Our dealers keep asking for a hydraulic grapple saw head for timber cranes. Their customers are thinning and roadside-clearing contractors with one crane and one operator. It has to take hold of a standing tree, saw it off, keep it while the operator goes for the next few, lay the stems down, and then load logs like an ordinary grapple. We'd build about 100 a year and sell it mid-priced, so cost counts, but not ahead of downtime.

What they need: stems up to 400 mm cut in one go, in about three seconds, leaving stumps under 150 mm when the head stands on level ground. The jaws should open to at least 950 mm. Payload is 600 kg, standing or lying. Everything below the boom tip must stay under 460 kg. Chain oil should last 500 cuts. If oil or power is lost, it must not drop what it holds, and one wrong button must not start the saw. It works outdoors all year among bark, sawdust and stumps. Dealers must be able to service it with hand tools.

It hangs on a 35 mm pin in a boom tip 108 mm wide. Keep the common rotator face, six M16 on a 173 mm circle, so dealers can swap rotators. The crane gives us its two grapple lines, 180 to 230 bar and 50 to 80 l/min with up to 50 bar in the return, plus two small lines for turning. The cab has four switched 24 V outputs on a 10 A fuse. We're a plate and welding shop with a few machine tools, and we buy in standard hydraulics. There's no money for casting patterns or press dies, and we can't bore deeper than about 150 mm from one side.

The designer's answer:

**What the head must withstand**

A 600 kg load weighs 5.9 kN. Three cases size the head: a stem held upright by friction, the same stem hanging in front of the tilt hinge, and the jaws closing at 230 bar. Positions below are in mm: x runs back from the jaw pivots, z is height.

**1. One floating cylinder shuts both jaws**

The jaws pivot 450 mm apart. A 70 mm cylinder lies between their roots and pushes both with 3,848 mm² × 20 MPa = 77 kN. Cylinders anchored to the frame would have to be two of that bore for the same force on each jaw. Two parallel timing links, each running diagonally from one jaw to the other, keep them in step.

- The best lever is 65 mm, so each jaw gets at most 77 kN × 0.065 m = 5.0 kN·m. Nearly shut, on a 60 mm stem, it falls to about 0.9 kN·m. That is enough: it presses with 1.8 kN at 0.5 m, and such a stem 10 m long weighs under 0.3 kN.
- On a medium stem each jaw has about 3.9 kN·m, or 7.8 kN at 0.5 m. With the bed's reaction I estimate 25 kN of contact force, so an upright 600 kg needs friction of 0.24, or about 0.32 at 180 bar against 50. Wet bark must be tested.
- The inner jaw is 360 mm wide and passes between the outer jaw's tines, which are 370 mm apart. It leads by 8° so that the diagonal tip plates pass each other.
- Tines are 15 mm wear plate, tied by thick tubes that carry the cylinder's force to them.

**2. Each jaw hangs on two short pins**

At 230 bar the cylinder's 88 kN and the stem's reaction put about 100 kN on a jaw, or 50 kN a pin. Each 35 mm pin sits in double shear between an end plate and an inner plate. Bending is 25 kN × 16.5 mm / 4,170 mm³ = 99 MPa. Even two and a half times that, at the grease hole, is a third of the 750 MPa yield of tempered 42CrMo4. One long pin per jaw would cross the space where the cylinder works.

**3. A swinging chain saw, with its motor beside the sprocket**

A motor hung under the sprocket would reach 107 mm below the guard floor and raise the stump to about 180 mm. Above the sprocket, it would fill the opening through which the sprocket is fitted. So it stands to one side, and a toothed belt runs in a case only 47 mm deep. The chain runs 126 mm above the ground.

- Reach: the far side of a 450 mm stem on the bed is 638 mm from the sprocket's axis; the chain reaches 644 mm.
- Power: 22 cm³ at 130 bar gives 45 N·m. The belt doubles the speed to 7,000 rpm at 77 l/min, for 29 m/s of chain. At 50 l/min it is about 19 m/s.
- Feed: a 40 mm cylinder swings the bar through 90°. Its 119 mm stroke at 60 mm/s takes 2 s. The feed valve keeps return pressure from stalling it.
- Oil: a 20 mm plunger with 12 mm stroke gives 3.8 cm³ a cut. The hollow tilt arm holds 2.3 litres, enough for 605 cuts.

**4. Tilt with two cylinders beside the arm**

The frame turns 90° on a 40 mm pin under an arm that stays upright. One cylinder with the same pull would need a 66 mm bore and a barrel of about 76 mm; the arm is 72 mm wide inside. Two of 50 mm bore and 25 mm rod stand outside it.

- They pull 2 × 1,473 mm² × 20 MPa = 59 kN on a 54 mm lever upright: 3.2 kN·m.
- The load, 509 mm in front of the hinge on a 400 mm stem, needs 3.0 kN·m. The tilting part of the head adds an estimated 0.6.
- At 200 bar the pull is 0.4 short; at 180 bar there is only 2.9 kN·m. Return pressure costs more: 50 bar on both pistons takes off 2 × 1,963 mm² × 5 MPa × 0.054 m = 1.1 kN·m. The head therefore does not raise such a load, and holds it without margin: the holding valve yields at 230 bar, or 3.6 kN·m. A longer lever would need more stroke and a deeper head. So the bore must grow to 80 mm, with a 40 mm rod: 2 × (3,770 mm² × 18 MPa − 5,027 mm² × 5 MPa) × 0.054 m = 4.6 kN·m, a quarter over the need at 180 bar against 50. A standing stem's centre lies above the jaws and swings out as it tips; that moment must be worked out before the bore is fixed. Rod threads, pins, the orifice that meters the tilt's oil and a wider, heavier head have to be worked out with it.

**5. Two tiers of collecting arms**

One tier would let tall stems lean. The lower pair sits between frame and saw guard; the upper pair sits on the tilt arm, because the frame ends at z = 754 and the arms need to be near 866. Each arm gets 12.6 kN at 100 bar on a lever of at most 56 mm below and 60 mm above, so at best about 0.70 kN·m below and 0.76 above. Sprung fingers on the upper arms fold as they are drawn out from behind a new stem.

The upper tier does not tilt. The tilt-down button therefore also opens the arms while line A holds the jaws shut, and the jaws alone carry the bunch down.

**6. Everything from two oil lines and four wires**

- Line A shuts the jaws and line B opens them. Check valves feed the tilt from either.
- The saw takes oil from line A only, so it can't run unless the operator is also shutting the jaws. A single button would then start it by itself, so it needs two, one on each lever, wired in series. The second isn't in the model yet; it must come with the head for the dealer to fit.
- Holding valves trap the oil in the jaw, tilt and collector circuits. No hose lies between the tilt's rod ends and their valve: it sits on one cylinder, and a steel pipe leads to the other.
- The outputs serve tilt up, tilt down, saw and collector. All coils together draw 4.6 A.
- The main hoses loop past the rotator. Passing through it would take two 80 l/min passages and five slip rings. The price is one turn instead of endless rotation.
- Exposed hose bundles have spiral wraps. One short hose to the near upper arm bends tightly and clears the valves by an estimated 3 mm; check it on the first head.

**How the pieces are made**

- Frame, guard, arms and jaws: laser-cut plate, mostly S355 of 6 to 15 mm, bent where needed and welded. At 100 a year this needs jigs but no dies or patterns.
- Bush seats: bored after welding, so weld distortion does not misalign them. The 219 mm hinge tube is bored from both ends.
- Cylinders: tube bought ready honed, as barrels reach 282 mm, chromed bar, turned cast-iron pistons and glands. Three bores, 40, 50 and 70 mm, cover all eight; once the tilt cylinders have grown, it will be 40, 70 and 80 mm.
- Pins: turned and ground 42CrMo4. Most are induction hardened; the four jaw pivot pins are not, since they are welded to flags.
- Valve blocks: milled and drilled steel.
- Bought: rotator, link, swing damper, saw motor, belt, bar, chain, valves, bushes, seals and hoses.

**Assembly and service**

1. Weld, bore and paint the structures; press in the bushes and bolt on the bed.
2. Build and pressure-test the cylinders.
3. Build the saw unit, lowering the motor through its hatch, then add the lower arms.
4. Hang links, grapple cylinder and jaws in the frame, then bolt the saw unit underneath with four M12.
5. Fit the tilt cylinders and arm, valves and upper arms.
6. Bolt on rotator and link; fit hoses, leads and covers; bleed and test.

Two nuts release the bar, and an eccentric tensions the chain. The bed plate is bolted on and can be replaced. Pins come out after a circlip, keeper, bolt, nut or, at the rotator, the swing damper is removed.

**Check against the brief**

- Cut 400 mm: met, 450 mm.
- Three seconds a cut: 2 s by feed speed; to be tested in wood, above all at 50 l/min.
- Stump under 150 mm: met, 126 mm.
- Keeping stems while the jaws open: not shown. The four arms' upright grip has to be worked out, then tried on wet bark.
- Opening 950 mm: met, about 1,070 mm. Fully open, the tip plates' noses stand about 328 and 294 mm outside their pivots, which are 450 mm apart.
- 600 kg: lying, met by the jaws, with about 0.7 kN·m on each of its 3.9; their grip on a standing stem depends on friction, to be tested. That the tilt holds and lowers it isn't shown, and raising it upright is missed at 180 and 200 bar, until the larger cylinders are in.
- Under 460 kg: 410 kg by estimate as modelled; to be worked out again with the larger tilt cylinders, the wider frame and the arms' own valves.
- 500 cuts of oil: met, 605.
- Keeps hold without oil or power: provided for by the holding valves; leakage to be tested. Missed if a hose bursts between the collector valves and the arms: the arms then let go. Each arm cylinder needs its own pilot-operated check valve with shock relief, fixed straight to the base port, in place of the one they share; room for the four has to be found.
- One wrong button: missed as modelled. While the jaws are being shut, one button starts the saw; the second has to be added.
- Boom pin, rotator face and 24 V supply: met, with 35 mm through 108 mm, six M16 on 173 mm, and 4.6 A of 10.
- Oil supply: partly met. At 180 bar with 50 bar in the return, that lift is missed, the jaws lose about a quarter of their force, and the saw motor has at most its 130 bar; to be tested.
- Weather, bark and knocks: to be tested.
- Hand-tool service: met for bar, chain, bed and pins.
- Mid price: not costed; to be done before release.

The model that follows still has 50 mm tilt cylinders, arm cylinders without valves of their own, and one saw button. All three hold up its release: the first fall short of the payload, and the others can hurt someone.

design.py (build123d, millimetres) builds the pieces and their assembly, and ends with product, the parts list, where each made piece names the folder of its shop programs. Its other words: bodies: what moves as one, the first standing still; joins: how the copies of a body hold; joints: a tree, each at 0 in the pose drawn; stops: copies that meet at the end of a range; loops: pins that close a linkage; couples: gears, screws, belts and cables; springs: their two ends; cables: drawn only; order: each copy with the way it comes from, and how far; show: about six seconds of the product at work; stands: false if it is held, hung or bolted down; mounted: what a wall, door or bench holds; part_of: the larger machine; yearly: how many are made in a year; spec: the ratings, loads, sizes and flows of such a product; drives: what moves each axis; tools: tool points with their payload. Part 1 of 4:

FILE: design.py
"""Hydraulic grapple saw with tilt, two collector tiers, rotator and link, in the felling pose.

The jaws face -x, their pivots lie in the plane x = 0, and the sprocket is on the -y (near) side.
"""
import cmath
import math
from collections import defaultdict, namedtuple

from build123d import *


WELD_GAP = 0.4  # on the diameter of a tube in a cut hole
PLAY = 0.1  # off a pin's diameter
Thread = namedtuple("Thread", "d pitch core")
G14, G38, G12 = Thread(13.16, 1.337, 11.8), Thread(16.66, 1.337, 15.25), Thread(20.96, 1.814, 19)  # ISO 228 G1/4, G3/8, G1/2
M5, M6, M8, M12, M16 = Thread(5, 0.8, 4.2), Thread(6, 1, 5), Thread(8, 1.25, 6.8), Thread(12, 1.75, 10.2), Thread(16, 2, 14)
M16F, M24, M24F, M36F = Thread(16, 1.5, 14.5), Thread(24, 3, 21), Thread(24, 2, 22), Thread(36, 2, 34)
UNF78 = Thread(22.23, 1.814, 20.5)  # 7/8-14 UNF
Drilling = namedtuple("Drilling", "at along d depth thread thread_depth", defaults=(None, 0))
X, Y, Z, NX, NY, NZ = (1, 0, 0), (0, 1, 0), (0, 0, 1), (-1, 0, 0), (0, -1, 0), (0, 0, -1)
DRILL_POINT = 140

# Frame. All heights are from the head's datum; the finished head is set on the floor as a whole
JAW_Y, JAW_Z = 225, 540
FRAME_T, INNER_T, CHEEK_T, BACK_T = 12, 10, 10, 8
FRAME_LOW, FRAME_HIGH = JAW_Z - 202, JAW_Z + 202  # inner faces of the end plates
INNER_LOW, INNER_HIGH = JAW_Z - 142, JAW_Z + 142  # outer faces of the inner plates
LOBE_R = 42
BED_X, BED_W, BED_T = -87, 180, 10
BED_FACE = BED_X - BED_T  # the stem lies here
UPRIGHT_Y, UPRIGHT_W, UPRIGHT_T, UPRIGHT_R = 76, 40, 15, 7  # round-edged bars behind the bed
BED_BOLTS = (-165, -55, 55, 165)  # about their middle
BACK_X, CHEEK_Y = 125, 110
BACK_TOP, LUG_END = 715, 6  # the tilt lugs run from one inner plate to the other
PAD_T, PAD_Z, PAD_SCREW_Y, PAD_SLEEVE_L = 20, 699, 64, 18  # damping plate, at the level of its screws
PAD_EAR, PAD_HALF, PAD_H = BACK_TOP - PAD_Z, 90, 90
FLAG_T, FLAG_REACH = 10, 48
DECK_BOLTS = [(-48, -75), (-48, 75), (245, -85), (245, 85)]
DECK_RIB, DECK_RIB_T = ((-50, -120), (140, -185)), 8

# Jaws, about their pivot, with the tips meeting
OUTER_SHUT, INNER_SHUT = 13, 21  # degrees past that; the inner jaw leads so that the tip plates pass each other
OUTER_W, INNER_W, TINE_T, RIB_T, TIP_T = 400, 360, 15, 12, 8
RIB_LEVELS = (-114, -60, 60, 114)
BIG_TUBE, BIG_TUBE_D, BIG_TUBE_WALL = (-75, -71), 60.3, 16  # the tubes carry the cylinder's force to the tines
SMALL_TUBE, SMALL_TUBE_D, SMALL_TUBE_WALL = (-180, -52), 42.4, 10
RAM_PIN, RAM_BOSS_D, RAM_BOSS_L = (60, -25), 55, 94
SHIELD_T, SHIELD_R, SHIELD_START, SHIELD_END = 4, 36, (-38, -82), -30  # the shields end where the barrel swings past
OUTER_LUG, INNER_LUG = (-82, 44), (88, 38)  # timing link pins
PIVOT_D, PIVOT_BOSS_D, PIVOT_BOSS_L, PIVOT_PIN_L = 35, 60, 55, 100
PIVOT_BUSH_L, THRUST_D, THRUST_T = 20, 50, 2  # flanged wrapped bushes
TIP_BEND, TIP_HEADING, TIP_FOLD = (-518, 135), 106, 18
LINK_EYE_D, LINK_EYE_L, LINK_T = 45, 41, 15

# Tilt arm, as (x, z)
HINGE, HINGE_D, HINGE_TUBE_D = (212, 451), 40, 70
HINGE_PIN_L, KEEPER_T, KEEPER_FLAT, KEEPER_SCREW = 264, 6, 16, (20, 29)
TILT_ROD, TILT_TOP, TILT_Y = (201, 540), (350, 800), 78
ARM_Y, ARM_T, TANK_T, TANK_X, TANK_Z = 36, 10, 6, 170, 745
ARM_FRONT = BACK_X + BACK_T + PAD_T
HEEL_Z = HINGE[1] - (HINGE[0] - BACK_X - BACK_T)  # the heel meets the back plate at full tilt
TOP_TUBE_D, TOP_TUBE_L, SHIM_T = 40, 130, 2
FILLER, FILLER_H, TANK_OUTLET = (275, 0), 34, 330
INLET_AT, INLET_SIZE, INLET_LINES = (335, ARM_Y + ARM_T, 850), (50, 82, 50), (24, 60)
SUPPLY_D, CLAMP_AT, CLAMP_LEAN, CLAMP_H, CLAMP_LUG_T = 22, (409, 772), 20, 37, 8  # DIN 3015-3 twin clamp on the supply hoses

# Upper collector
TIER_Z, TIER_HALF, TIER_T, TIER_TOP_T = 866, 58, 10, 15
TIER_TOP, TIER_H = TIER_Z + TIER_HALF + TIER_TOP_T, TIER_T + 2 * TIER_HALF + TIER_TOP_T
ARM_PIVOT, CENTRE_PIN = (-8, -218), (135, 0)
TAIL, KNUCKLE = (20, -57), (-82, 95)
LEAF_T, LEAF_GAP, ARM_HUB_D, FINGER_HUB_D, KNUCKLE_D = 8, 40, 45, 32, 20
ARM_H, END_BOSS_D, END_BOSS_SEAT = 2 * (LEAF_GAP + LEAF_T), 42, 18
CARRIER_LOBE, CARRIER_HOLLOW, CARRIER_HOLLOW_R = (-34, -200, 72), -36, 130
WEB_RUN, WEB_R, WEB_FOLD, WEB_TAIL = (22, 104), 22, 70, 18
STOP_R, STOP_D, STOP_ANGLE, FINGER_FOLD = 45, 16, 20, 45
WEB_ANGLE, SPRING_R, SPRING_WIRE, SPRING_PITCH, SPRING_LEGS = -65, 19, 4, 4.5, (42, 60)
SPRING_START, SPRING_TURN = 70, 4 * 360 + 135
BOX_CORNER, BOX_T, BOX_SCREWS = (154, -280), 3, [(85, -205), (125, -135)]
COLLECTOR_AT, COLLECTOR_ANGLE, COLLECTOR_BLOCK_SIZE = (192, -166), 48, (80, 56, 28)
COLLECTOR_BLOCK_SCREWS, SMALL_SANDWICH_H, SMALL_VALVE_H = [(-33, 20), (33, -20)], 30, 38
SMALL_VALVE_BOLTS = [(-12, -11.25), (12, -12), (12, 12), (-12, 11.25)]  # ISO 4401-02

# Rotator and link
ROTATOR_X, ROTATOR_YAW = 116, 30
FLANGE_T, FLANGE_D, FLANGE_PCD, STUD_OUT = 39, 210, 173, 35  # rotator face: six M16 on a 173 circle
ROTATOR_Z = TIER_TOP + FLANGE_T
ROTOR_FLANGE_T, WAIST, ROTATOR_TOP, CLEVIS, CLEVIS_HALF = 17, 177, 256, 357, 54  # above that face
CROWN_R, CROWN_FLAT, GUARD_SCREW = 92, 72, (83, 28)
HANGER_L, HANGER_T, SWING, DAMPER_ARM_T, DAMPER_L = 160, 50, 90, 10, 110
GUARD_T, GUARD_EDGE, GUARD_HALF, GUARD_WINDOW_Y = 8, 96, 98, 44
GUARD_WINGS = ((-1, 80, 50, 72, 42), (1, 64, 70, 38, 54))  # side, bend radius, angle, length, and the width of its windows at the top
GUARD_WINDOW_W, GUARD_WINDOW_R, GUARD_WINDOW_START = 58, 12, 16  # their width and corners, and the angle in the bend at which they start

# Saw housing
COVER_Z, CASE_Z, FLOOR_Z, GUARD_Z, ROOF_Z, LOWER_Z, DECK_Z, DECK_TOP = -9, -5, 38, 46, 176, 184, 284, 292
WALL_T, CASE_T, SKIRT_H = 6, 5, 28
SPROCKET, BELT_ANGLE, BELT_CENTRES = (-10, -270), 54, 290  # belt drive
SMALL_TEETH, LARGE_TEETH, BELT_PITCH, PULLEY_Z, PULLEY_W = 28, 56, 8, 10, 24
PULLEY_HUB_D, BELT_W, END_WASHER_T = 33, 21, 4
CASE_RADII, RIM_W = (78, 100), 15
GUARD_NEAR, GUARD_FAR = (-88, -350), (-58, 395)
SLIDE_T, SLIDE_BOLT, SLIDE_NOSE, MOTOR_BOLT, MOTOR_PILOT, MOTOR_H = 12, 64, 100, 54.5, 80, 107  # ISO 3019-2 flange 80 A2
MOTOR_SHAFT_L, MOTOR_SHOULDER = 44, 8  # ISO 3019-2 shaft E20, from the flange
HOUSING_D, HOUSING_H, HOUSING_PCD, BEARING_Z = 75, 50, 61, (50, 83.8)  # 0.2 of float under the cap
HUB_D, HUB_BORE, HUB_SPIGOT, HUB_Z, HOLDER_Z, HOLDER_T = 100, 80, 96, 48, 99, 10
PAD_Y, SEAT_Z, BAR_Z, CLAMP_Z, CLAMP_T, SPROCKET_L = 56, 108, 112, 118, 8, 24
BAR_L, BAR_TAIL_R, BAR_NOSE_R, CHAIN_H, CHAIN_PITCH = 610, 35, 28, 6, 10.26  # 0.404 inch chain
DRIVE_LINK_H, NOSE_RACE_D, TENSION_PIN_SEAT = 5, 20, 5.98
STUDS, TENSION_PINS, OIL_HOLE, ECCENTRIC = [(0, 88), (0, 132)], [(-20, 102), (20, 102)], (19, 76), 7
ECCENTRIC_D = 30
FEED_LEVER, FEED_BASE, FEED_POST, FEED_Z = (-48, 69), (-48, 103), (-48, 147), 73
KEY_W, KEYS = 6, {"Pulley key": (32, 32), "Sprocket key": (123.5, 20)}  # DIN 6885 A: level and length
PUMP_AT, PUMP_CLAMP_Y, PUMP_SCREW, PUMP_CLAMP_H, PUMP_CLAMP_GAP = (85, 160), 205, 26, 58, 1  # DIN 3015-1 clamp, group 5
FEED_VALVE_AT, FEED_VALVE_H, FEED_VALVE_SCREW, FEED_PORT_Y = (155, 100), 30, 31, 17

# Lower collector
POST, POST_D, LOWER_HUB_D = (-56, 0), 25, 60
LOWER_LEVELS = (257, 211)
LOWER_LUG, LOWER_ANCHOR = (40, -39), (210, -103)
SICKLE_HEEL, SICKLE_SHUT, STOP_REACH, STOP_POST_D = (-29, 50), 93, 62, 30  # the heel meets the stop post when the arm is shut
FORK_GAP, BAND_SPAN, BAND_LEAD = 13, (-22, 25), 14  # the bands about the arm's level, and their straight ends
Arc = namedtuple("Arc", "centre r start end t")  # a band on the edge of the sickle leaves
SICKLE_BACK, SICKLE_FACE = Arc((-40, -128), 122, -95, 12, 6), Arc((-56, -126), 112, 24, -88, 5)
SPLITTER_AT, SPLITTER_SIZE, SPLITTER_SCREWS = (136, 155), (34, 34, 50), [(6, 27), (6, 7)]

# Main valves
VALVE_X, VALVE_Y, VALVE_Z, VALVE_PLATE_T, BLOCK_LIFT = 180, 206, 512, 6, 10
BLOCK_W, BLOCK_H, BLOCK_T, BLOCK_SCREW, STATION = 146, 120, 64, (25, 42), 24
VALVE_BOLTS = [(-15.5, -21.5), (-16.25, 19), (16.25, 19), (15.5, -21.5)]  # ISO 4401-03
SANDWICH_H, VALVE_H = 40, 48
JUNCTION_AT, JUNCTION_SCREW, JUNCTION_H, CABLE_GLAND, CABLE_GLAND_H = (215, 394), 38, 25, (-17, 0), 16
LEAD_GLANDS = {"green": (3, -8), "yellow": (3, 8), "brown": (19, -8), "purple": (19, 8)}
HOOD_Y, HOOD_Z, HOOD_T, HOOD_L, HOOD_HALF, HOOD_CORNER, HOOD_SCREW = 315, 497, 3, 198, 157, 35, (222, 140)
LINE_X, FEED_PORT, ADAPTOR_L = 54, -42, 20  # the two grapple lines come in through the valve plate

Size = namedtuple("Size", "bore outer rod pin eye_r eye_w foot cap piston stub port boss way")
BIG = Size(70, 80, 40, 35, 27, 50, 32, 6, 28, M24F, G38, 25, 8)
SMALL = Size(40, 50, 25, 25, 21, 25, 26, 6, 28, M16F, G14, 20, 8)
MIDDLE = SMALL._replace(bore=50, outer=60)
Ram = namedtuple("Ram", "name family fittings size closed stroke boss", defaults=(False,))
GRAPPLE_RAM = Ram("Grapple", "Grapple", "Grapple", BIG, 365, 212)
TILT_RAM = Ram("Tilt", "Tilt", "Small", MIDDLE, 299, 127)  # its last millimetre squeezes the damping plate
LONG_RAM = Ram("Long", "Small", "Small", SMALL, 304, 119)
SHORT_RAM = Ram("Short", "Small", "Small", SMALL, 234, 80)
ARM_RAM = SHORT_RAM._replace(closed=222, boss=True)  # its rod ends in a boss as high as the arm
BEVEL, ROOT_FACE = 3.5, 4  # the V of the seam between barrel and base; the land between the two bevels of an eye's foot
SPIGOT, GLAND_IN, GLAND_HEAD, GLAND_THREAD, GLAND_STEP, PORT_H, SPOT_DEPTH = 12, 30, 8, 13, 4, 13, 1

# Pins, bushes and circlips
BUSH_OD = {20: 23, 25: 28, 35: 39, 40: 44}  # ISO 3547 wrapped bushes
CIRCLIP = {16: (15.2, 1, 1.4), 20: (19, 1.2, 1.6), 25: (23.9, 1.2, 1.8), 35: (33, 1.5, 3.1)}  # DIN 471: groove diameter, thickness, land behind it
PIN_HEAD, END_PLAY = 4, 0.8  # the play outlasts weld scatter and paint
PINS = {  # diameter, grip
    "Ram pin": (35, 240), "Link pin": (25, 66), "Tilt rod pin": (SMALL.pin, 65), "Tilt top pin": (SMALL.pin, 2 * TILT_Y + SMALL.eye_w + SHIM_T),
    "Arm pivot pin": (25, TIER_H), "Arm pin": (KNUCKLE_D, ARM_H), "Tail pin": (SMALL.pin, ARM_H), "Post pin": (POST_D, 116),
    "Lug pin": (SMALL.pin, 42), "Feed pin": (SMALL.pin, 56), "Stop pin": (STOP_D, ARM_H),
}
LOCK_WASHER = {6: (10.8, 6.5, 1.8), 8: (13.5, 8.7, 2.5)}  # DIN 25201 wedge-locking pairs: outside, bore and thickness
BANJO = {M6: (10, 7, 6), G14: (20, 13, 10), G38: (25, 18, 12), G12: (30, 22, 14)}  # ring diameter, ring height, stud length
FERRULE = {G14: (17, 39), G12: (27, 53)}  # diameter, and reach from the banjo's axis
STRAIGHT_END_L = 40

HOSE_WAYS = {  # plate thickness, length, width, place and angle
    "Valve plate grommet": (VALVE_PLATE_T, 128, 39, (-6, 90), 0), "Deck grommet": (DECK_TOP - DECK_Z, 103, 63, (232, 188), 90),
    "Roof grommet": (LOWER_Z - ROOF_Z, 45, 39, (150, 190), 0), "Carrier grommet": (TIER_T, 73, 53, (138, -218), 0),
    "Cable grommet": (VALVE_PLATE_T, 53, 23, (-43, -83), 0),
}

# Spiral wraps and the hoses in them. Each strand has a diameter and an angle round the centre line; at 270 it lies toward "side".
# A wrap with "stretch" has its turns further apart toward its end
WRAP_T = 1.5
Bundle = namedtuple("Bundle", "body r turns width strands line side stretch", defaults=(Y, 0))
BUNDLES = {
    "Spiral guard": Bundle("tilt arm", 27, 14, 40, {"supply B": (SUPPLY_D, 70), "supply A": (SUPPLY_D, 300), "control": (10, 185)},
                           [(560, 50, 684), (670, 30, 662), (809, -10, 645), (929, -30, 651), (1053, -30, 720), (1131, -30, 854),
                            (1151, -30, 997), (1126, -30, 1168), (1056, -30, 1336), (1004, -30, 1440)], stretch=0.39),
    "Small spiral guard": Bundle("rotator", 17, 6, 18, {"turn A": (15, 180), "turn B": (15, 0)},
                                 [(590, 20, 1284), (660, 20, 1293), (742, 20, 1347), (819, 20, 1432)], stretch=0.39),
    "Main hose wrap": Bundle("tilt arm", 30, 21, 34, {"main B": (SUPPLY_D, 60), "main A": (SUPPLY_D, 300), "main control": (10, 180)},
                             [(480, 128, 874), (522, 208, 804), (541, 310, 705), (530, 400, 594), (474, 440, 515), (392, 438, 480),
                              (316, 422, 470), (254, 406, 467)], (0, 1, 1)),  # it ends on the tilt axis, where the hoses only twist
    "Collector hose wrap": Bundle("tilt arm", 13, 12, 16, {"over A": (13, 90), "over B": (13, 270)},
                                  [(392, 34, 963), (439, 9, 951), (454, -37, 931), (418, -82, 906), (355, -96, 890), (305, -97, 882)], Z),
    "Branch hose wrap": Bundle("tilt arm", 13, 10, 17, {"down A": (13, 90), "down B": (13, 270)},
                               [(433, -12, 762), (421, -6, 705), (395, -4, 642), (360, -6, 578)]),
    "Inner loop wrap": Bundle("frame", 10, 7, 14, {"inner loop": (16, 0)}, [(153, -262, 341), (144, -286, 308), (135, -283, 268), (126, -257, 240)], X),
    "Outer loop wrap": Bundle("frame", 10, 12, 16, {"outer loop": (16, 0)},
                              [(159, -261, 369), (165, -298, 339), (169, -311, 293), (168, -295, 245), (163, -252, 215)], X),
}


# ---------------------------------------------------------------- plane geometry

def polar(r, angle, about=(0, 0)):
    return about[0] + r * math.cos(math.radians(angle)), about[1] + r * math.sin(math.radians(angle))


def turned(point, angle, about=(0, 0)):
    """A point given from a pivot, after a turn about that pivot."""
    p = complex(*point) * cmath.rect(1, math.radians(angle))
    return about[0] + p.real, about[1] + p.imag


def far(point):
    return (point[0], -point[1], *point[2:])


def both_sides(near):
    return [*near, *(far(p) for p in reversed(near))]


def heading(a, b):
    return math.degrees(math.atan2(b[1] - a[1], b[0] - a[0]))


def solve(function, value, low, high):
    """Where a steadily rising or falling function takes a value."""
    rising = function(high) > function(low)
    for _ in range(40):
        middle = (low + high) / 2
        low, high = (middle, high) if (function(middle) < value) == rising else (low, middle)
    return low


def tangent(a, b):
    """Ends of the straight from circle a to circle b, each (x, y, r); a positive r lies on its left."""
    p, q = complex(*a[:2]), complex(*b[:2])
    out = -1j * cmath.rect(1, cmath.phase(q - p) - math.asin((b[2] - a[2]) / abs(q - p)))
    return [Vector(v.real, v.imag) for v in (p + a[2] * out, q + b[2] * out)]


def wrap(circles):
    """The face inside a string laid anticlockwise round circles: r < 0 is a hollow, no r a sharp corner."""
    circles = [(*c, 0)[:3] for c in circles]
    runs = [tangent(a, b) for a, b in zip(circles, circles[1:] + circles[:1])]
    edges = []
    for (a, b), (c, _) in zip(runs, runs[1:] + runs[:1]):
        edges.append(Edge.make_line(a, b))
        if (c - b).length > 1e-6:
            edges.append(Edge.make_tangent_arc(b, b - a, c))
    return Face(Wire(edges))


def outline(corners):
    """The face inside anticlockwise corners (x, y) or (x, y, fillet radius)."""
    circles = []
    for before, corner, after in zip(corners[-1:] + corners, corners, corners[1:] + corners[:1]):
        a, b, c = (complex(*p[:2]) for p in (before, corner, after))
        turn = cmath.phase((c - b) / (b - a))
        r = math.copysign((*corner, 0)[2], turn)
        centre = b + (b - a) / abs(b - a) * r * (1j - math.tan(turn / 2))
        circles.append((centre.real, centre.imag, r))
    return wrap(circles)


def band(path, t):
    """The section of a bent strip that lies on the left of a path from a point, round circles, to a point."""
    (a, b), (c, d) = tangent(*path[:2]), tangent(*path[-2:])
    start, end = (p + Vector(Z).cross(way).normalized() * t for p, way in ((a, b - a), (d, d - c)))
    return wrap([*path, (end.X, end.Y), *((x, y, t - r) for x, y, r in path[-2:0:-1]), (start.X, start.Y)])


def arc_path(arc):
    """The path along an arc with its two straight ends."""
    turn = math.copysign(90, arc.end - arc.start)
    start, end = (polar(BAND_LEAD, angle + way, polar(arc.r, angle, arc.centre)) for angle, way in ((arc.start, -turn), (arc.end, turn)))
    return [(*start, 0), (*arc.centre, math.copysign(arc.r, turn)), (*end, 0)]


def on_outer(point, shut=OUTER_SHUT):
    return turned(point, -shut, (0, -JAW_Y))


def on_inner(point, shut=INNER_SHUT):
    return far(on_outer(point, shut))


def belt_case(inset):
    return [(*SPROCKET, CASE_RADII[0] - inset), (*MOTOR, CASE_RADII[1] - inset)]


LINK_L = math.dist(on_outer(OUTER_LUG), on_inner(INNER_LUG))
MOTOR = polar(BELT_CENTRES, BELT_ANGLE, SPROCKET)
GUARD_PATH = [(*GUARD_NEAR, 0), (5, -290, 60), (*MOTOR, 104), (100, GUARD_FAR[1] - 20, 20), (*GUARD_FAR, 0)]
GUARD_FRONT = (GUARD_NEAR[0] + 20, 100, 20)
TIER_PATH = [(72, -250, 0), (260, -108, 20), (260, 230, 20), (70, 250, 0)]
SPLITTER_HOLES = both_sides([turned(spot, 0, SPLITTER_AT) for spot in SPLITTER_SCREWS])
COVER_BOLTS = [*(polar(CASE_RADII[1] - CASE_T - RIM_W / 2, BELT_ANGLE + a, MOTOR) for a in range(-90, 91, 36)),
               *(polar(CASE_RADII[0] - CASE_T - RIM_W / 2, BELT_ANGLE + a, SPROCKET) for a in (95, 180, 265))]


# ---------------------------------------------------------------- features, used inside BuildPart

def plate(face, t, z=0):
    extrude(face.moved(Location((0, 0, z))), t, dir=Z)


def holes(d, *points):
    with Locations(*points):
        Hole(d / 2)


def slot(length, width, at, angle=0):
    """A round-ended cut through a plate."""
    ends = [(*polar(s * (length - width) / 2, angle, at), width / 2) for s in (-1, 1)]
    extrude(wrap(ends), 100, both=True, mode=Mode.SUBTRACT)


def spin(profile, mode=Mode.ADD, at=Plane.XY):
    """A profile of (diameter, z), revolved."""
    points = [at.from_local_coords((d / 2, 0, z)) for d, z in profile]
    revolve(Face(Wire.make_polygon(points)), Axis(at.origin, at.z_dir), mode=mode)


def groove(d0, d1, z0, z1):
    spin([(d0, z0), (d1, z0), (d1, z1), (d0, z1)], Mode.SUBTRACT)


def hexagon(flats, z0, z1, mode=Mode.ADD):
    corners = [(*polar(flats / math.sqrt(3), a), z0) for a in range(0, 360, 60)]
    extrude(Face(Wire.make_polygon(corners)), z1 - z0, dir=Z, mode=mode)


def tapped(at, along, thread, depth):
    return Drilling(at, along, thread.core, depth + math.ceil(2.5 * thread.pitch), thread, depth)


def drill(drillings, point_angle=DRILL_POINT):
    for h in drillings:
        mouth = [(h.thread.d, -1), (h.thread.d, h.thread_depth), (h.d, h.thread_depth)] if h.thread else [(h.d, -1)]
        point = h.d / 2 / math.tan(math.radians(point_angle / 2))
        spin([(0, -1), *mouth, (h.d, h.depth), (0, h.depth + point)], Mode.SUBTRACT, Plane(h.at, z_dir=h.along))


def fold(plane, a, b, angle, t, r):
    """Adds a bend along the edge a to b of a sheet that lies on its right, and gives the plane beyond the bend."""
    start, end = plane.from_local_coords(a), plane.from_local_coords(b)
    along, up = (end - start).normalized(), plane.z_dir
    axis = Axis(start + up * (t + r), along) if angle > 0 else Axis(start - up * r, -along)
    revolve(Face(Wire.make_polygon([start, end, end + up * t, start + up * t])), axis, abs(angle))
    about = Axis((0, 0, 0), along)
    return Plane(axis.position + (start - axis.position).rotate(about, angle), along, up.rotate(about, angle))


def flange(plane, face, t, mode=Mode.ADD):
    extrude(face.moved(plane.location), t, dir=plane.z_dir, mode=mode)


def rectangle(x0, x1, y0, y1, r=0):
    return outline([(x0, y0, r), (x1, y0, r), (x1, y1, r), (x0, y1, r)])


def windows(path, run, faces):
    """Cuts through one straight of an upright wall; x runs along that straight and y up."""
    a, b = tangent(path[run], path[run + 1])
    plane = Plane(a, b - a, (b - a).cross(Vector(Z)))
    for face in faces:
        extrude(face.moved(plane.location), WALL_T + 1, both=True, mode=Mode.SUBTRACT)


# ---------------------------------------------------------------- families of pieces

def sleeve(outer, bore, length, edge=0.5):
    with BuildPart() as p:
        with BuildSketch():
            Circle(outer / 2)
            Circle(bore / 2, mode=Mode.SUBTRACT)
        extrude(amount=length)
        if edge:
            chamfer(p.edges().filter_by(GeomType.CIRCLE), edge)
    return p.part


def headed_pin(name):
    """The head bears on z = 0, and a DIN 471 circlip sits behind the grip."""
    d, grip = PINS[name]
    root, clip, land = CIRCLIP[d]
    shank, head, seat = d - PLAY, d + 7, -grip - END_PLAY
    end = seat - clip - land
    with BuildPart() as p:
        spin([(0, end), (shank - 1.2, end), (shank, end + 0.6), (shank, 0), (head, 0), (head, PIN_HEAD - 1), (head - 2, PIN_HEAD), (0, PIN_HEAD)])
        groove(root, d, seat - clip - 0.1, seat)
        groove(d - 0.8, d, -2, 0)  # grinding relief
    return p.part


def greaseway(top, depth, d):
    """A nipple's seat in a pin's end, the way down its axis, and the outlet into the bush."""
    return [Drilling((0, 0, top), NZ, M6.core, depth + 3, M6, 8), Drilling((d / 2, 0, top - depth), NX, 4, d / 2)]


def manifold(size, drillings):
    with BuildPart() as p:
        Box(*size, align=Align.MIN)
        drill(drillings)
    return p.part


# ---------------------------------------------------------------- frame

def pivot_plate(circles, t, flags=True):
    plate(wrap(both_sides(circles)), t)
    holes(PIVOT_D, (0, -JAW_Y), (0, JAW_Y))
    if flags:
        holes(10, (0, FLAG_REACH - JAW_Y), (0, JAW_Y - FLAG_REACH))


def make_top_plate():
    with BuildPart() as p:
        pivot_plate([(BED_X, -100), (0, -JAW_Y, LOBE_R), (105, -122, 10)], FRAME_T)
    return p.part


def make_inner_plate():
    """Its front corners are notched for the uprights."""
    x, y = BED_X + UPRIGHT_T, UPRIGHT_W / 2 - UPRIGHT_Y + 0.2
    with BuildPart() as p:
        pivot_plate([(BED_X, y), (x, y), (x, y - UPRIGHT_W - 8), (0, -JAW_Y, LOBE_R), (BACK_X, -122)], INNER_T, flags=False)
    return p.part


def make_bottom_plate():
    with BuildPart() as p:
        pivot_plate([(BED_FACE + 20, -90, 20), (0, -JAW_Y, LOBE_R), (95, -235, -35), (185, -180, 15), (264, -118, 10)], FRAME_T)
        holes(130, (285, 0))  # room for the hoses at full tilt
        holes(13.5, *DECK_BOLTS)
        holes(6, *SPLITTER_HOLES)
    return p.part


def make_bed_plate():
    """A wear face, bolted on from behind."""
    with BuildPart() as p:
        plate(rectangle(-BED_W / 2, BED_W / 2, FRAME_LOW - JAW_Z, FRAME_HIGH + FRAME_T - JAW_Z, 2), BED_T)
        holes(10, *((s * UPRIGHT_Y, z) for s in (-1, 1) for z in BED_BOLTS))
    return p.part


UPRIGHT_DRILLINGS = [Drilling((UPRIGHT_T / 2, 0, z), NX, 11, UPRIGHT_T + 1) for z in BED_BOLTS]


def make_bed_upright():
    with BuildPart() as p:
        with BuildSketch():
            RectangleRounded(UPRIGHT_T, UPRIGHT_W, UPRIGHT_R)
        extrude(amount=FRAME_HIGH - JAW_Z, both=True)
        drill(UPRIGHT_DRILLINGS)
    return p.part


def make_back_plate():
    with BuildPart() as p:
        plate(rectangle(-CHEEK_Y, CHEEK_Y, FRAME_LOW, BACK_TOP), BACK_T)
        holes(8, (-PAD_SCREW_Y, PAD_Z), (PAD_SCREW_Y, PAD_Z))
    return p.part


def make_cheek():
    with BuildPart() as p:
        plate(outline([(70, FRAME_LOW), (272, FRAME_LOW), (245, 397, 60), (245, 552, 8), (261, 560, 8), (253, 600, 20), (113, FRAME_HIGH),
                       (80, FRAME_HIGH), (92, INNER_HIGH), (BACK_X, INNER_HIGH), (BACK_X, INNER_LOW), (92, INNER_LOW)]), CHEEK_T)
        holes(HINGE_D, HINGE)
        holes(SMALL.pin, TILT_ROD)
        with Locations(HINGE), GridLocations(2 * KEEPER_SCREW[0], 2 * KEEPER_SCREW[1], 2, 2):
            Hole(4)
    return p.part


def make_tilt_lug():
    """Both ends of its foot stand behind an inner plate, and it is hollowed for the hinge tube."""
    foot, low, high = BACK_X + BACK_T, INNER_LOW + INNER_T / 2, INNER_HIGH - INNER_T / 2
    with BuildPart() as p:
        plate(wrap([(foot, low), (foot + LUG_END, low), (*HINGE, -HINGE_TUBE_D / 2 - 7), (*TILT_ROD, 24), (foot + LUG_END, high), (foot, high)]), CHEEK_T)
        holes(SMALL.pin, TILT_ROD)
    return p.part


def make_valve_plate():
    """Carries the main block; its flange takes the hood's screws."""
    t, r, half = VALVE_PLATE_T, 14, HOOD_HALF - 3
    edge, low, high = HOOD_Y - HOOD_T - t - r - VALVE_Y, HOOD_Z - VALVE_Z - half, HOOD_Z - VALVE_Z + half
    with BuildPart() as p:
        plate(rectangle(CHEEK_Y + CHEEK_T - VALVE_Y, edge, low, high), t)
        with Locations((0, BLOCK_LIFT)), GridLocations(2 * BLOCK_SCREW[0], 2 * BLOCK_SCREW[1], 2, 2):
            Hole(4.5)
        holes(5, *((JUNCTION_AT[0] - VALVE_Y + s * JUNCTION_SCREW, JUNCTION_AT[1] - VALVE_Z) for s in (-1, 1)))
        holes(34, *((s * LINE_X, BLOCK_LIFT + FEED_PORT) for s in (-1, 1)))
        slot(*HOSE_WAYS["Valve plate grommet"][1:])
        slot(*HOSE_WAYS["Cable grommet"][1:])
        lip = fold(Plane.XY, (edge, high), (edge, low), 90, t, r)
        flange(lip, outline([(0, 0), (2 * half, 0), (2 * half, 44, 8), (0, 44, 8)]), t)
        with Locations(lip), Locations(*((half + s * HOOD_SCREW[1], HOOD_SCREW[0] - VALVE_X - r) for s in (-1, 1))):
            Cylinder(3, 3 * t, mode=Mode.SUBTRACT)
    return p.part


def make_valve_hood():
    """A side with five chamfered skirts; their mitres close to half a millimetre and are welded."""
    t, r, chamfer_w, skirt, gap = HOOD_T, 5, 24, 140, 0.25
    upper = [(0, HOOD_HALF), (HOOD_L - HOOD_CORNER, HOOD_HALF), (HOOD_L, HOOD_HALF - HOOD_CORNER)]
    rim, mitre, lean = both_sides(upper), math.tan(math.radians(22.5)), math.sin(math.radians(45))
    grown = [gap + mitre * out for out in (r * lean, (r + chamfer_w) * lean, r + chamfer_w * lean)]  # at the chamfer's two edges and the skirt
    with BuildPart() as p:
        plate(outline(rim[::-1]), t)
        holes(7, *((HOOD_SCREW[0] - VALVE_X, s * HOOD_SCREW[1]) for s in (-1, 1)))
        for a, b in zip(rim, rim[1:]):
            left, right = ([g * (end[0] > 0) for g in grown] for end in (a, b))
            a, b = polar(2 * gap * (a[0] > 0), heading(a, b), a), polar(2 * gap * (b[0] > 0), heading(b, a), b)
            length = math.dist(a, b)
            slope = fold(Plane.XY, a, b, 45, t, r)
            flange(slope, outline([(-left[0], 0), (length + right[0], 0), (length + right[1], chamfer_w), (-left[1], chamfer_w)]), t)
            wall = fold(slope, (-left[1], chamfer_w), (length + right[1], chamfer_w), 45, t, r)
            depth = skirt if right[0] else 20  # open underneath for the hoses
            flange(wall, rectangle(left[1] - left[2], left[1] + length + right[2], 0, depth), t)
    return p.part


def make_damping_plate():
    """It lies between the tilt lugs, and is screwed on by two ears above them."""
    half, foot = ARM_Y + ARM_T + 2, PAD_EAR - PAD_H
    side = [(half, foot, 10), (half, 2 - PAD_EAR, 2), (PAD_HALF, 2 - PAD_EAR, 10), (PAD_HALF, PAD_EAR, 10)]
    with BuildPart() as p:
        plate(outline([*side, *((-x, y, r) for x, y, r in side[::-1])]), PAD_T)
        holes(12.6, (-PAD_SCREW_Y, 0), (PAD_SCREW_Y, 0))
    return p.part


def make_pad_sleeve():
    return sleeve(13, 8.5, PAD_SLEEVE_L, 0)


def make_keeper():
    with BuildPart() as p:
        plate(rectangle(-32, 32, KEEPER_FLAT + 0.2, 42, 4), KEEPER_T)
        holes(9, KEEPER_SCREW, (-KEEPER_SCREW[0], KEEPER_SCREW[1]))
    return p.part


HINGE_GREASEWAY = greaseway(HINGE_PIN_L / 2, 45, HINGE_D)
KEEPER_SLOT = (CHEEK_Y + CHEEK_T - 0.2, CHEEK_Y + CHEEK_T + KEEPER_T + 0.3)


def make_hinge_pin():
    with BuildPart() as p:
        Cylinder((HINGE_D - PLAY) / 2, HINGE_PIN_L)
        chamfer(p.edges().filter_by(GeomType.CIRCLE), 1)
        drill(HINGE_GREASEWAY)
        with Locations(*((0, s * (KEEPER_FLAT + 5), sum(KEEPER_SLOT) / 2) for s in (-1, 1))):
            Box(HINGE_D, 10, KEEPER_SLOT[1] - KEEPER_SLOT[0], mode=Mode.SUBTRACT)
    return p.part


PIVOT_GREASEWAY = greaseway(FLAG_T, 52, PIVOT_D)


def make_pivot_pin():
    with BuildPart() as p:
        with Locations((0, 0, FLAG_T - PIVOT_PIN_L / 2)):
            Cylinder((PIVOT_D - PLAY) / 2, PIVOT_PIN_L)
        chamfer(p.edges().filter_by(GeomType.CIRCLE), 1)
        drill(PIVOT_GREASEWAY)
    return p.part


def make_pin_flag():
    with BuildPart() as p:
        plate(wrap([(0, 0, 36), (FLAG_REACH, 0, 17)]), FLAG_T)
        holes(PIVOT_D + 0.2, (0, 0))
        holes(11, (FLAG_REACH, 0))
    return p.part


# ---------------------------------------------------------------- jaws

def tube_holes():
    holes(BIG_TUBE_D + WELD_GAP, BIG_TUBE)
    holes(SMALL_TUBE_D + WELD_GAP, SMALL_TUBE)


def make_tine():
    with BuildPart() as p:
        plate(outline([(58, 0, 40), (18, 42, 40), (-62, 52, 70), (-152, -18, 80), (-335, -10, 180), (-465, 46, 190), (-511, 190, 3),
                       (-523, 190, 3), (-527, 140, 200), (-505, 20, 200), (-395, -92, 190), (-62, -117, 42)]), TINE_T)
        holes(PIVOT_BOSS_D + WELD_GAP, (0, 0))
        tube_holes()
    return p.part


def rib(lug, inner_edge):
    with BuildPart() as p:
        plate(wrap([(*SMALL_TUBE, 33), (*BIG_TUBE, 43), (*RAM_PIN, 39), (*lug, 25), *inner_edge]), RIB_T)
        tube_holes()
        holes(RAM_BOSS_D + WELD_GAP, RAM_PIN)
        holes(PINS["Link pin"][0], lug)
    return p.part


def make_outer_rib():
    return rib(OUTER_LUG, [(-170, 38, -56)])  # hollowed for the bed's edge


def make_inner_rib():
    return rib(INNER_LUG, [(-90, 260, -255)])


def make_big_tube():
    return sleeve(BIG_TUBE_D, BIG_TUBE_D - 2 * BIG_TUBE_WALL, OUTER_W, 0)


def make_small_tube():
    return sleeve(SMALL_TUBE_D, SMALL_TUBE_D - 2 * SMALL_TUBE_WALL, OUTER_W, 0)


def make_inner_big_tube():
    return sleeve(BIG_TUBE_D, BIG_TUBE_D - 2 * BIG_TUBE_WALL, INNER_W, 0)


def make_inner_small_tube():
    return sleeve(SMALL_TUBE_D, SMALL_TUBE_D - 2 * SMALL_TUBE_WALL, INNER_W, 0)


def make_pivot_boss():
    return sleeve(PIVOT_BOSS_D, BUSH_OD[PIVOT_D], PIVOT_BOSS_L)


def make_ram_boss():
    return sleeve(RAM_BOSS_D, BIG.pin, RAM_BOSS_L)


def shield(low, high):
    """Closes the jaw between two ribs, from the big tube round the cylinder's boss."""
    end = polar(10, SHIELD_END + 90, polar(SHIELD_R, SHIELD_END, RAM_PIN))
    with BuildPart() as p:
        plate(band([(*SHIELD_START, 0), (*RAM_PIN, SHIELD_R), (*end, 0)], SHIELD_T), high - low - RIB_T)
    return p.part


def make_jaw_shield():
    return shield(*RIB_LEVELS[1:3])


def make_short_jaw_shield():
    return shield(*RIB_LEVELS[2:])


def tip_plate(jaw_width, hand):
    """The diagonal plate between two tines: x runs toward the tip from the bend, y down from the upper tine."""
    h = jaw_width - 2 * TINE_T
    with BuildPart() as p:
        plate(outline([(0, 0), (0, h), (-95, h), (-95, h - 22, 6), (-4, 0.74 * h, 60), (-28, 0.3 * h, 200), (-95, 18, 6), (-95, 0)]), TIP_T)
        nose = fold(Plane.XY, (0, h), (0, 0), -hand * TIP_FOLD, TIP_T, 32)
        flange(nose, outline([(0, 0), (h, 0), (h, 45, 8), (30, 178, 20), (0, 170, 12)]), TIP_T)
    return p.part


def make_outer_tip_plate():
    return tip_plate(OUTER_W, 1)


def make_inner_tip_plate():
    return tip_plate(INNER_W, -1)


def make_timing_link():
    with BuildPart() as p:
        plate(rectangle(17, LINK_L - 17, -19, 19), LINK_T)
        holes(LINK_EYE_D + WELD_GAP, (0, 0), (LINK_L, 0))
    return p.part


def make_link_eye():
    return sleeve(LINK_EYE_D, BUSH_OD[25], LINK_EYE_L)


# ---------------------------------------------------------------- tilt arm

def make_arm_side():
    under, top = TIER_Z - TIER_HALF - TIER_T, TIER_Z + TIER_HALF
    with BuildPart() as p:
        plate(outline([(ARM_FRONT, 400, 50), (225, 400, 20), (240, HEEL_Z, 4), (258, HEEL_Z, 4), (258, 420, 48), (402, 790, 60), (396, 870, 30),
                       (352, top), (TANK_X, top), (TANK_X, under), (90, under), (90, under - 10), (ARM_FRONT, 745, 50)]), ARM_T)
        holes(HINGE_TUBE_D + WELD_GAP, HINGE)
        holes(TOP_TUBE_D + WELD_GAP, TILT_TOP)
        holes(70, (218, 690))
    return p.part


def make_arm_front():
    with BuildPart() as p:
        plate(rectangle(-ARM_Y, ARM_Y, 0, 215), BACK_T)
    return p.part


TANK_PORT = Drilling((TANK_OUTLET, TANK_Z, ARM_Y), Y, G14.core, TANK_T + 6, G14, TANK_T + 3)


def make_tank_floor(port=True):
    """With the tank back and the arm's sides it holds 2.3 litres of chain oil."""
    with BuildPart() as p:
        plate(band([(TANK_X, TIER_Z + TIER_HALF, 0), (TANK_X + 20, TANK_Z + 20, 20), (380, TANK_Z, 0)], TANK_T), 2 * ARM_Y)
        if port:
            drill([TANK_PORT])
    return p.part


def make_tank_back():
    with BuildPart() as p:
        plate(band([(380, TANK_Z + TANK_T, 0), (360, 865, 20), (340, TIER_Z + TIER_HALF, 0)], TANK_T), 2 * ARM_Y)
    return p.part


TUBE_GREASEWAY = Drilling((HINGE_TUBE_D / 2, 0, CHEEK_Y), NX, M6.core, 16, M6, 8)


def make_hinge_tube():
    with BuildPart() as p:
        add(sleeve(HINGE_TUBE_D, BUSH_OD[HINGE_D], 2 * CHEEK_Y - 1))
        drill([TUBE_GREASEWAY])
    return p.part


def make_top_tube():
    return sleeve(TOP_TUBE_D, SMALL.pin, TOP_TUBE_L)


def carrier(t, rear):
    plate(wrap([far(CARRIER_LOBE), (CARRIER_HOLLOW - CARRIER_HOLLOW_R, 0, -CARRIER_HOLLOW_R), CARRIER_LOBE, *rear]), t)
    holes(PINS["Arm pivot pin"][0], ARM_PIVOT, far(ARM_PIVOT))
    holes(SMALL.pin, CENTRE_PIN)


def make_lower_carrier():
    y = ARM_Y + ARM_T + 0.2
    with BuildPart() as p:
        carrier(TIER_T, [(70, -290, -45), (145, -245, 20), (238, -150, 15), (253, -y), (TANK_X - 0.2, -y),
                         (TANK_X - 0.2, y), (215, y), (100, 215, 20)])
        holes(6, *(turned(s, COLLECTOR_ANGLE, COLLECTOR_AT) for s in COLLECTOR_BLOCK_SCREWS))
        slot(*HOSE_WAYS["Carrier grommet"][1:])
    return p.part


def make_upper_carrier():
    with BuildPart() as p:
        carrier(TIER_TOP_T, both_sides([(100, -215, 20), (232, -102, -44), (348, -45, 8)]))
        holes(32, FILLER)
        holes(8, *BOX_SCREWS)
    return p.part


def make_carrier_wall():
    with BuildPart() as p:
        plate(rectangle(0, 185, -TIER_HALF, TIER_HALF), WALL_T)
        flange(Plane.XY, rectangle(22, 160, -46, 46, 20), WALL_T, Mode.SUBTRACT)  # hose way
    return p.part


def make_rotator_flange(stock=0):
    """A ring, fillet welded all round onto the upper carrier and then faced."""
    with BuildPart() as p:
        with BuildSketch():
            Circle(FLANGE_D / 2)
        extrude(amount=FLANGE_T + stock)
        holes(130, (0, 0))
        with PolarLocations(FLANGE_PCD / 2, 6):
            Hole(M16.d / 2)
    return p.part


def make_filler_neck():
    return sleeve(50, M36F.d, FILLER_H)


def make_box_wall():
    """The red box: x runs back from its corner, y up from its top edge."""
    with BuildPart() as p:
        plate(outline([(0, 0), (-106, 0), (-72, -135, 4), (0, -135)]), BOX_T)
        rear = fold(Plane.XY, (0, 0), (0, -135), -45, BOX_T, 5)
        flange(rear, outline([(0, 0), (135, 0), (167, 85, 6), (167, 152, 4), (0, 152)]), BOX_T)
    return p.part


def make_box_lid():
    x, y = BOX_CORNER
    end = polar(155, 45, (x + 3, y))
    with BuildPart() as p:
        plate(outline([(x - 106, y, 2), (x + 3, y, 8), (*end, 2), (215, -118, 10), (110, -118, 10), (62, -200, 20)]), BOX_T)
        holes(9, *BOX_SCREWS)
    return p.part


INLET_DRILLINGS = [h for y in INLET_LINES for h in (  # each line: in at the back, on to the main block above, to the collector in front
    tapped((50, y, 17), NX, G12, 15), tapped((20, y, 50), NZ, G12, 15), tapped((0, y, 17), X, G14, 11),
    Drilling((50, y, 17), NX, 12, 36), Drilling((20, y, 50), NZ, 12, 33))]


def make_inlet_block():
    return manifold(INLET_SIZE, INLET_DRILLINGS)


def make_clamp_lug():
    with BuildPart() as p:
        plate(outline([(0, -15), (75, -15, 5), (75, 15, 5), (0, 15)]), CLAMP_LUG_T)
        holes(8, (sum(INLET_LINES) / 2, 0))
    return p.part


# ---------------------------------------------------------------- collectors

def make_arm_leaf():
    ends = [polar(STOP_R, a, KNUCKLE) for a in (STOP_ANGLE, STOP_ANGLE - FINGER_FOLD / 2, STOP_ANGLE - FINGER_FOLD)]
    with BuildPart() as p:
        plate(wrap([(*TAIL, 22), (0, 0, 36), (*ends[0], 19), (*KNUCKLE, 30), (-32, -15, 34)]), LEAF_T)
        holes(ARM_HUB_D + WELD_GAP, (0, 0))
        holes(SMALL.pin, TAIL)
        holes(KNUCKLE_D, KNUCKLE)
        with BuildSketch():
            SlotArc(Edge.make_three_point_arc(*ends), STOP_D + 0.4)
        extrude(amount=LEAF_T, mode=Mode.SUBTRACT)
    return p.part


def make_arm_hub():
    return sleeve(ARM_HUB_D, BUSH_OD[25], 2 * TIER_HALF - 1)


def make_arm_web():
    """Backs the finger's spring, and runs on round the arm's elbow to the hub."""
    with BuildPart() as p:
        plate(rectangle(*WEB_RUN, -LEAF_GAP, LEAF_GAP), WALL_T)
        tail = fold(Plane.XY, (WEB_RUN[1], LEAF_GAP), (WEB_RUN[1], -LEAF_GAP), -WEB_FOLD, WALL_T, WEB_R)
        flange(tail, rectangle(0, 2 * LEAF_GAP, 0, WEB_TAIL), WALL_T)
    return p.part


END_BOSS_SPOT = LEAF_GAP - 0.5 + FORK_GAP


def make_end_boss():
    """The rod stands in its spot face."""
    with BuildPart() as p:
        add(sleeve(END_BOSS_D, BUSH_OD[SMALL.pin], 2 * LEAF_GAP - 1))
        spin([(0, 0), (SMALL.rod + 1, 0), (SMALL.rod + 1, 5), (0, 5)], Mode.SUBTRACT, Plane((END_BOSS_SEAT, 0, END_BOSS_SPOT), z_dir=X))
    return p.part


def make_finger_leaf():
    stop = polar(STOP_R, STOP_ANGLE)
    with BuildPart() as p:
        plate(wrap([(0, 0, 25), (*stop, 18), (135, 122, -122), (5, 172, 7), (120, 70, 150)]), LEAF_T)
        holes(FINGER_HUB_D + WELD_GAP, (0, 0))
        holes(STOP_D, stop)
    return p.part


def make_finger_hub():
    return sleeve(FINGER_HUB_D, BUSH_OD[KNUCKLE_D], 2 * LEAF_GAP - 1)

def make_finger_spring():
    """A torsion spring, wound anticlockwise from its lower leg."""
    with BuildPart() as p:
        with BuildLine() as wire:
            coil = Helix(SPRING_PITCH, SPRING_PITCH * SPRING_TURN / 360, SPRING_R)
            leg = Line(coil @ 0 - (0, SPRING_LEGS[0]), coil @ 0)
            Line(coil @ 1, coil @ 1 + polar(SPRING_LEGS[1], SPRING_TURN + 90))
        with BuildSketch(Plane(leg @ 0, z_dir=leg % 0)):
            Circle(SPRING_WIRE / 2)
        sweep(path=wire.wire(), transition=Transition.TRANSFORMED)
    return p.part


def make_sickle_leaf():
    """Its belly clears the stem until the hook has passed round it, so that the pair draw it onto the bed."""
    with BuildPart() as p:
        plate(wrap([(0, 0, 39), (*polar(STOP_REACH, SICKLE_SHUT), -STOP_POST_D / 2 - PLAY), (*SICKLE_HEEL, 12), (0, 0, 39), (-16, -104, -64),
                    *arc_path(SICKLE_FACE), *arc_path(SICKLE_BACK), (*LOWER_LUG, 24), (STOP_REACH, 0, -20)]), LEAF_T)
        holes(LOWER_HUB_D + WELD_GAP, (0, 0))
        holes(SMALL.pin, LOWER_LUG)
    return p.part


def rolled_band(arc):
    """It covers the edges of both leaves, and makes a closed box of the arm."""
    with BuildPart() as p:
        plate(band([(x, y, -r) for x, y, r in arc_path(arc)[::-1]], arc.t), BAND_SPAN[1] - BAND_SPAN[0], BAND_SPAN[0])
    return p.part


def make_sickle_band():
    return rolled_band(SICKLE_BACK)


def make_sickle_face():
    return rolled_band(SICKLE_FACE)


def make_sickle_hub():
    return sleeve(LOWER_HUB_D, BUSH_OD[POST_D], 49.5)


def collector_drillings():
    """An ISO 4401-02 subplate: each side port meets one of the four ways in the valves' face."""
    (length, width, top), level, found = COLLECTOR_BLOCK_SIZE, 11, []
    for out, half, offset in ((Y, width / 2, 9), (NY, width / 2, 9), (NX, length / 2, 7.7), (X, length / 2, 7.7)):  # P, T, A, B
        mouth, inward = (out[0] * half, out[1] * half, level), (-out[0], -out[1], 0)
        found += [tapped(mouth, inward, G14, 11), Drilling(mouth, inward, 6, half - offset + 1),
                  Drilling((out[0] * offset, out[1] * offset, top), NZ, 4.5, top - level)]
    gauge = (24, width / 2, level)
    return [*found, tapped(gauge, NY, M8, 9), Drilling(gauge, NY, 4, width / 2),
            *(tapped((*s, top), NZ, M5, 10) for s in SMALL_VALVE_BOLTS), *(Drilling((*s, top), NZ, 6.6, top + 1) for s in COLLECTOR_BLOCK_SCREWS)]


COLLECTOR_DRILLINGS = collector_drillings()


def make_collector_block():
    with BuildPart() as p:
        Box(*COLLECTOR_BLOCK_SIZE, align=(Align.CENTER, Align.CENTER, Align.MIN))
        drill(COLLECTOR_DRILLINGS)
    return p.part


SPLITTER_LINES, SPLITTER_PORT = (13, 37), 21
SPLITTER_DRILLINGS = [*(h for z in SPLITTER_LINES for h in (
    tapped((SPLITTER_PORT, 0, z), Y, G14, 11), tapped((SPLITTER_PORT, SPLITTER_SIZE[1], z), NY, G14, 11), Drilling((SPLITTER_PORT, 0, z), Y, 8, 20))),
    *(Drilling((*s, SPLITTER_SIZE[2]), NZ, 6.6, SPLITTER_SIZE[2] + 1) for s in SPLITTER_SCREWS)]


def make_splitter_block():
    return manifold(SPLITTER_SIZE, SPLITTER_DRILLINGS)


# ---------------------------------------------------------------- main block

GALLERY_Y, GALLERY_Z, WORK_Z, TEST_Y, DROP_D = 16, 22, 46, 38, 7.5
WORK_PORTS = {-1: (G38, 8), 1: (G12, 11)}  # thread and way at the tilt's station and at the saw's
CAVITY_MOUTH, CAVITY_STEP, CAVITY_LEAD, CAVITY_D, CAVITY_L = 24, 25, 27, 15.875, 34  # VC10-2 cartridge cavity, with 30 degree lead-ins
CAVITIES = [Drilling((s * BLOCK_W / 2, k * GALLERY_Y, GALLERY_Z), (-s, 0, 0), UNF78.core, CAVITY_STEP, UNF78, 13) for s in (1, -1) for k in (1, -1)]


def main_drillings():
    """Both grapple lines run straight through; four check valves bridge them to the tilt's pressure gallery and a return gallery."""
    found = [*CAVITIES, *(Drilling(h.at, h.along, 15.5, CAVITY_L + 0.6) for h in CAVITIES)]
    for s, inward in ((1, NY), (-1, Y)):
        found += [Drilling((s * LINE_X, BLOCK_H / 2, GALLERY_Z), NY, 11, BLOCK_H - 10),
                  tapped((s * LINE_X, BLOCK_H / 2, GALLERY_Z), NY, G12, 15), tapped((s * LINE_X, FEED_PORT, 0), Z, G12, 15),
                  Drilling((BLOCK_W / 2, s * GALLERY_Y, GALLERY_Z), NX, 13, BLOCK_W - 30),
                  tapped((s * (LINE_X + 5), TEST_Y, BLOCK_T), NZ, M8, 9), Drilling((s * (LINE_X + 5), TEST_Y, BLOCK_T), NZ, 5, BLOCK_T - GALLERY_Z)]
        for k, (thread, way) in WORK_PORTS.items():
            work = (k * STATION, s * BLOCK_H / 2, WORK_Z)
            found += [tapped(work, inward, thread, BANJO[thread][2] + 1), Drilling(work, inward, way, 45), Drilling(work, inward, DROP_D, 53),
                      tapped((k * BLOCK_SCREW[0], s * BLOCK_SCREW[1], 0), Z, M8, 12),
                      Drilling((k * STATION, s * 8.75, BLOCK_T), NZ, DROP_D, BLOCK_T - WORK_Z)]
        found += [tapped((s * STATION + x, y, BLOCK_T), NZ, M5, 12) for x, y in VALVE_BOLTS]
    return found


MAIN_DRILLINGS = main_drillings()
DROP_X, DROP_L, DROP_LEAN, SAW_DROP_LEAN = 10.4, 45, 20, 25
SAW_DROP_WAY = Vector(NZ).rotate(Axis.Y, -SAW_DROP_LEAN)  # the saw's P comes straight from line A
SAW_DROP = Drilling(tuple(Vector(STATION + DROP_X, 0, BLOCK_T) - SAW_DROP_WAY), tuple(SAW_DROP_WAY), DROP_D, DROP_L + 1)
MAIN_DROPS = [SAW_DROP, *(Drilling((k * STATION + s * DROP_X, 0, BLOCK_T), (0, *polar(1, s * DROP_LEAN - 90)), DROP_D, DROP_L)
                          for k, s in ((1, -1), (-1, 1), (-1, -1)))]  # the saw's T and the tilt's P and T, to the galleries


def make_main_block():
    slope = 2 * math.tan(math.radians(30))
    with BuildPart() as p:
        Box(BLOCK_W, BLOCK_H, BLOCK_T, align=(Align.CENTER, Align.CENTER, Align.MIN))
        drill(MAIN_DRILLINGS)
        drill(MAIN_DROPS, 118)
        for h in CAVITIES:
            spin([(0, 0), (CAVITY_MOUTH, 0), (CAVITY_MOUTH - 4 * slope, 4), (CAVITY_D + 3 * slope, CAVITY_LEAD - 3), (CAVITY_D, CAVITY_LEAD),
                  (CAVITY_D, CAVITY_L), (0, CAVITY_L)], Mode.SUBTRACT, Plane(h.at, z_dir=h.along))
    return p.part


# ---------------------------------------------------------------- saw housing

def motor_hatch():
    slot(142, 96, MOTOR, BELT_ANGLE)


def tier_pin_holes():
    holes(POST_D, POST)
    holes(SMALL.pin, LOWER_ANCHOR, far(LOWER_ANCHOR))


def make_deck():
    with BuildPart() as p:
        plate(wrap([(BED_FACE + 21, -110, 20), (5, -232, 25), *TIER_PATH, (0, 240, 25), (BED_FACE + 21, 110, 20)]), DECK_TOP - DECK_Z)
        tier_pin_holes()
        motor_hatch()
        slot(*HOSE_WAYS["Deck grommet"][1:])
    return p.part


def make_deck_post():
    return sleeve(32, M12.d, FRAME_LOW - FRAME_T - DECK_TOP)


def make_deck_rib():
    length, height = math.dist(*DECK_RIB), FRAME_LOW - FRAME_T - DECK_TOP
    with BuildPart() as p:
        plate(outline([(0, 0), (length, 0), (length - 12, height), (12, height)]), DECK_RIB_T)
        holes(18, (length / 2, height / 2))
    return p.part


def make_tier_wall():
    with BuildPart() as p:
        plate(band(TIER_PATH, WALL_T), DECK_Z - LOWER_Z)
        for run, spans in enumerate(([(24, 125), (148, 200)], [(28, 100), (122, 230), (252, 310)], [(24, 66), (90, 166)])):
            windows(TIER_PATH, run, [rectangle(a, b, 10, 90, 8) for a, b in spans])
    return p.part


def make_guard_roof():
    with BuildPart() as p:
        plate(wrap([*GUARD_PATH[:2], (152, -209), *TIER_PATH[1:3], (172, 250), *GUARD_PATH[3:], (*POST, 40), (BED_FACE + 12, -300, 12)]), LOWER_Z - ROOF_Z)
        tier_pin_holes()
        motor_hatch()
        holes(130, SPROCKET)
        holes(70, (15, 70), (15, 305))
        slot(*HOSE_WAYS["Roof grommet"][1:])
    return p.part


def make_guard_wall():
    with BuildPart() as p:
        plate(band(GUARD_PATH, WALL_T), ROOF_Z - GUARD_Z)
        windows(GUARD_PATH, 0, [outline([(-2, 5), (88, 62, 10), (88, 120, 8), (-2, 120)])])
        for run, spans in ((1, [(14, 120), (165, 275)]), (2, [(155, 250), (280, 375)]), (3, [(22, 80), (102, 132)])):
            windows(GUARD_PATH, run, [rectangle(a, b, 25, 120, 8) for a, b in spans])
        windows(GUARD_PATH, 2, [rectangle(30, 125, 25, 108, 8), rectangle(95, 135, 120, 140, 4)])  # the notch clears a pin's end
    return p.part


def make_guard_floor():
    with BuildPart() as p:
        plate(wrap([*GUARD_PATH, GUARD_FRONT]), GUARD_Z - FLOOR_Z)
        holes(40.4, SPROCKET)
        slot(PULLEY_HUB_D + 16, PULLEY_HUB_D + 4, MOTOR, BELT_ANGLE)
        holes(SMALL.pin, FEED_BASE)
        holes(8, *(polar(s * SLIDE_BOLT, BELT_ANGLE + 90, MOTOR) for s in (-1, 1)))
        holes(6, *((PUMP_AT[0] + s * PUMP_SCREW, PUMP_CLAMP_Y) for s in (-1, 1)))
        holes(6, *((FEED_VALVE_AT[0], FEED_VALVE_AT[1] + s * FEED_VALVE_SCREW) for s in (-1, 1)))
        with Locations(Plane(SPROCKET, X, NZ)), PolarLocations(HOUSING_PCD / 2, 4):
            CounterSinkHole(3.3, 6.7, counter_sink_angle=90)
    return p.part


def make_case_wall():
    """Rolled from one strip; the seam lies under the guard's floor."""
    a, b = tangent(*belt_case(0)[::-1])
    start, end = ((a + b) / 2 + (b - a).normalized() * gap for gap in (0.5, -0.5))
    with BuildPart() as p:
        plate(band([(start.X, start.Y, 0), *belt_case(0), (end.X, end.Y, 0)], CASE_T), FLOOR_Z - CASE_Z)
    return p.part


def make_rear_skirt():
    """Carries the pan on from the belt case round the guard's far end."""
    a, b = tangent(*GUARD_PATH[2:4])
    start = a + (b - a).normalized() * 21
    with BuildPart() as p:
        plate(band([(start.X, start.Y, 0), *GUARD_PATH[3:]], WALL_T), SKIRT_H)
    return p.part


def make_front_skirt():
    a, b = tangent(GUARD_PATH[-1], GUARD_FRONT)
    start = a + (b - a).normalized() * (WALL_T + 0.2)
    with BuildPart() as p:
        plate(band([(start.X, start.Y, 0), GUARD_FRONT, (GUARD_NEAR[0], SPROCKET[1] + 31, 0)], WALL_T), SKIRT_H)
    return p.part


def make_case_rim():
    with BuildPart() as p:
        plate(wrap(belt_case(CASE_T + 0.2)), WALL_T)
        flange(Plane.XY, wrap(belt_case(CASE_T + RIM_W)), WALL_T, Mode.SUBTRACT)
        holes(6, *COVER_BOLTS)
    return p.part


def make_belt_cover():
    with BuildPart() as p:
        plate(wrap(belt_case(0)), CASE_Z - COVER_Z)
        holes(6.6, *COVER_BOLTS)
    return p.part
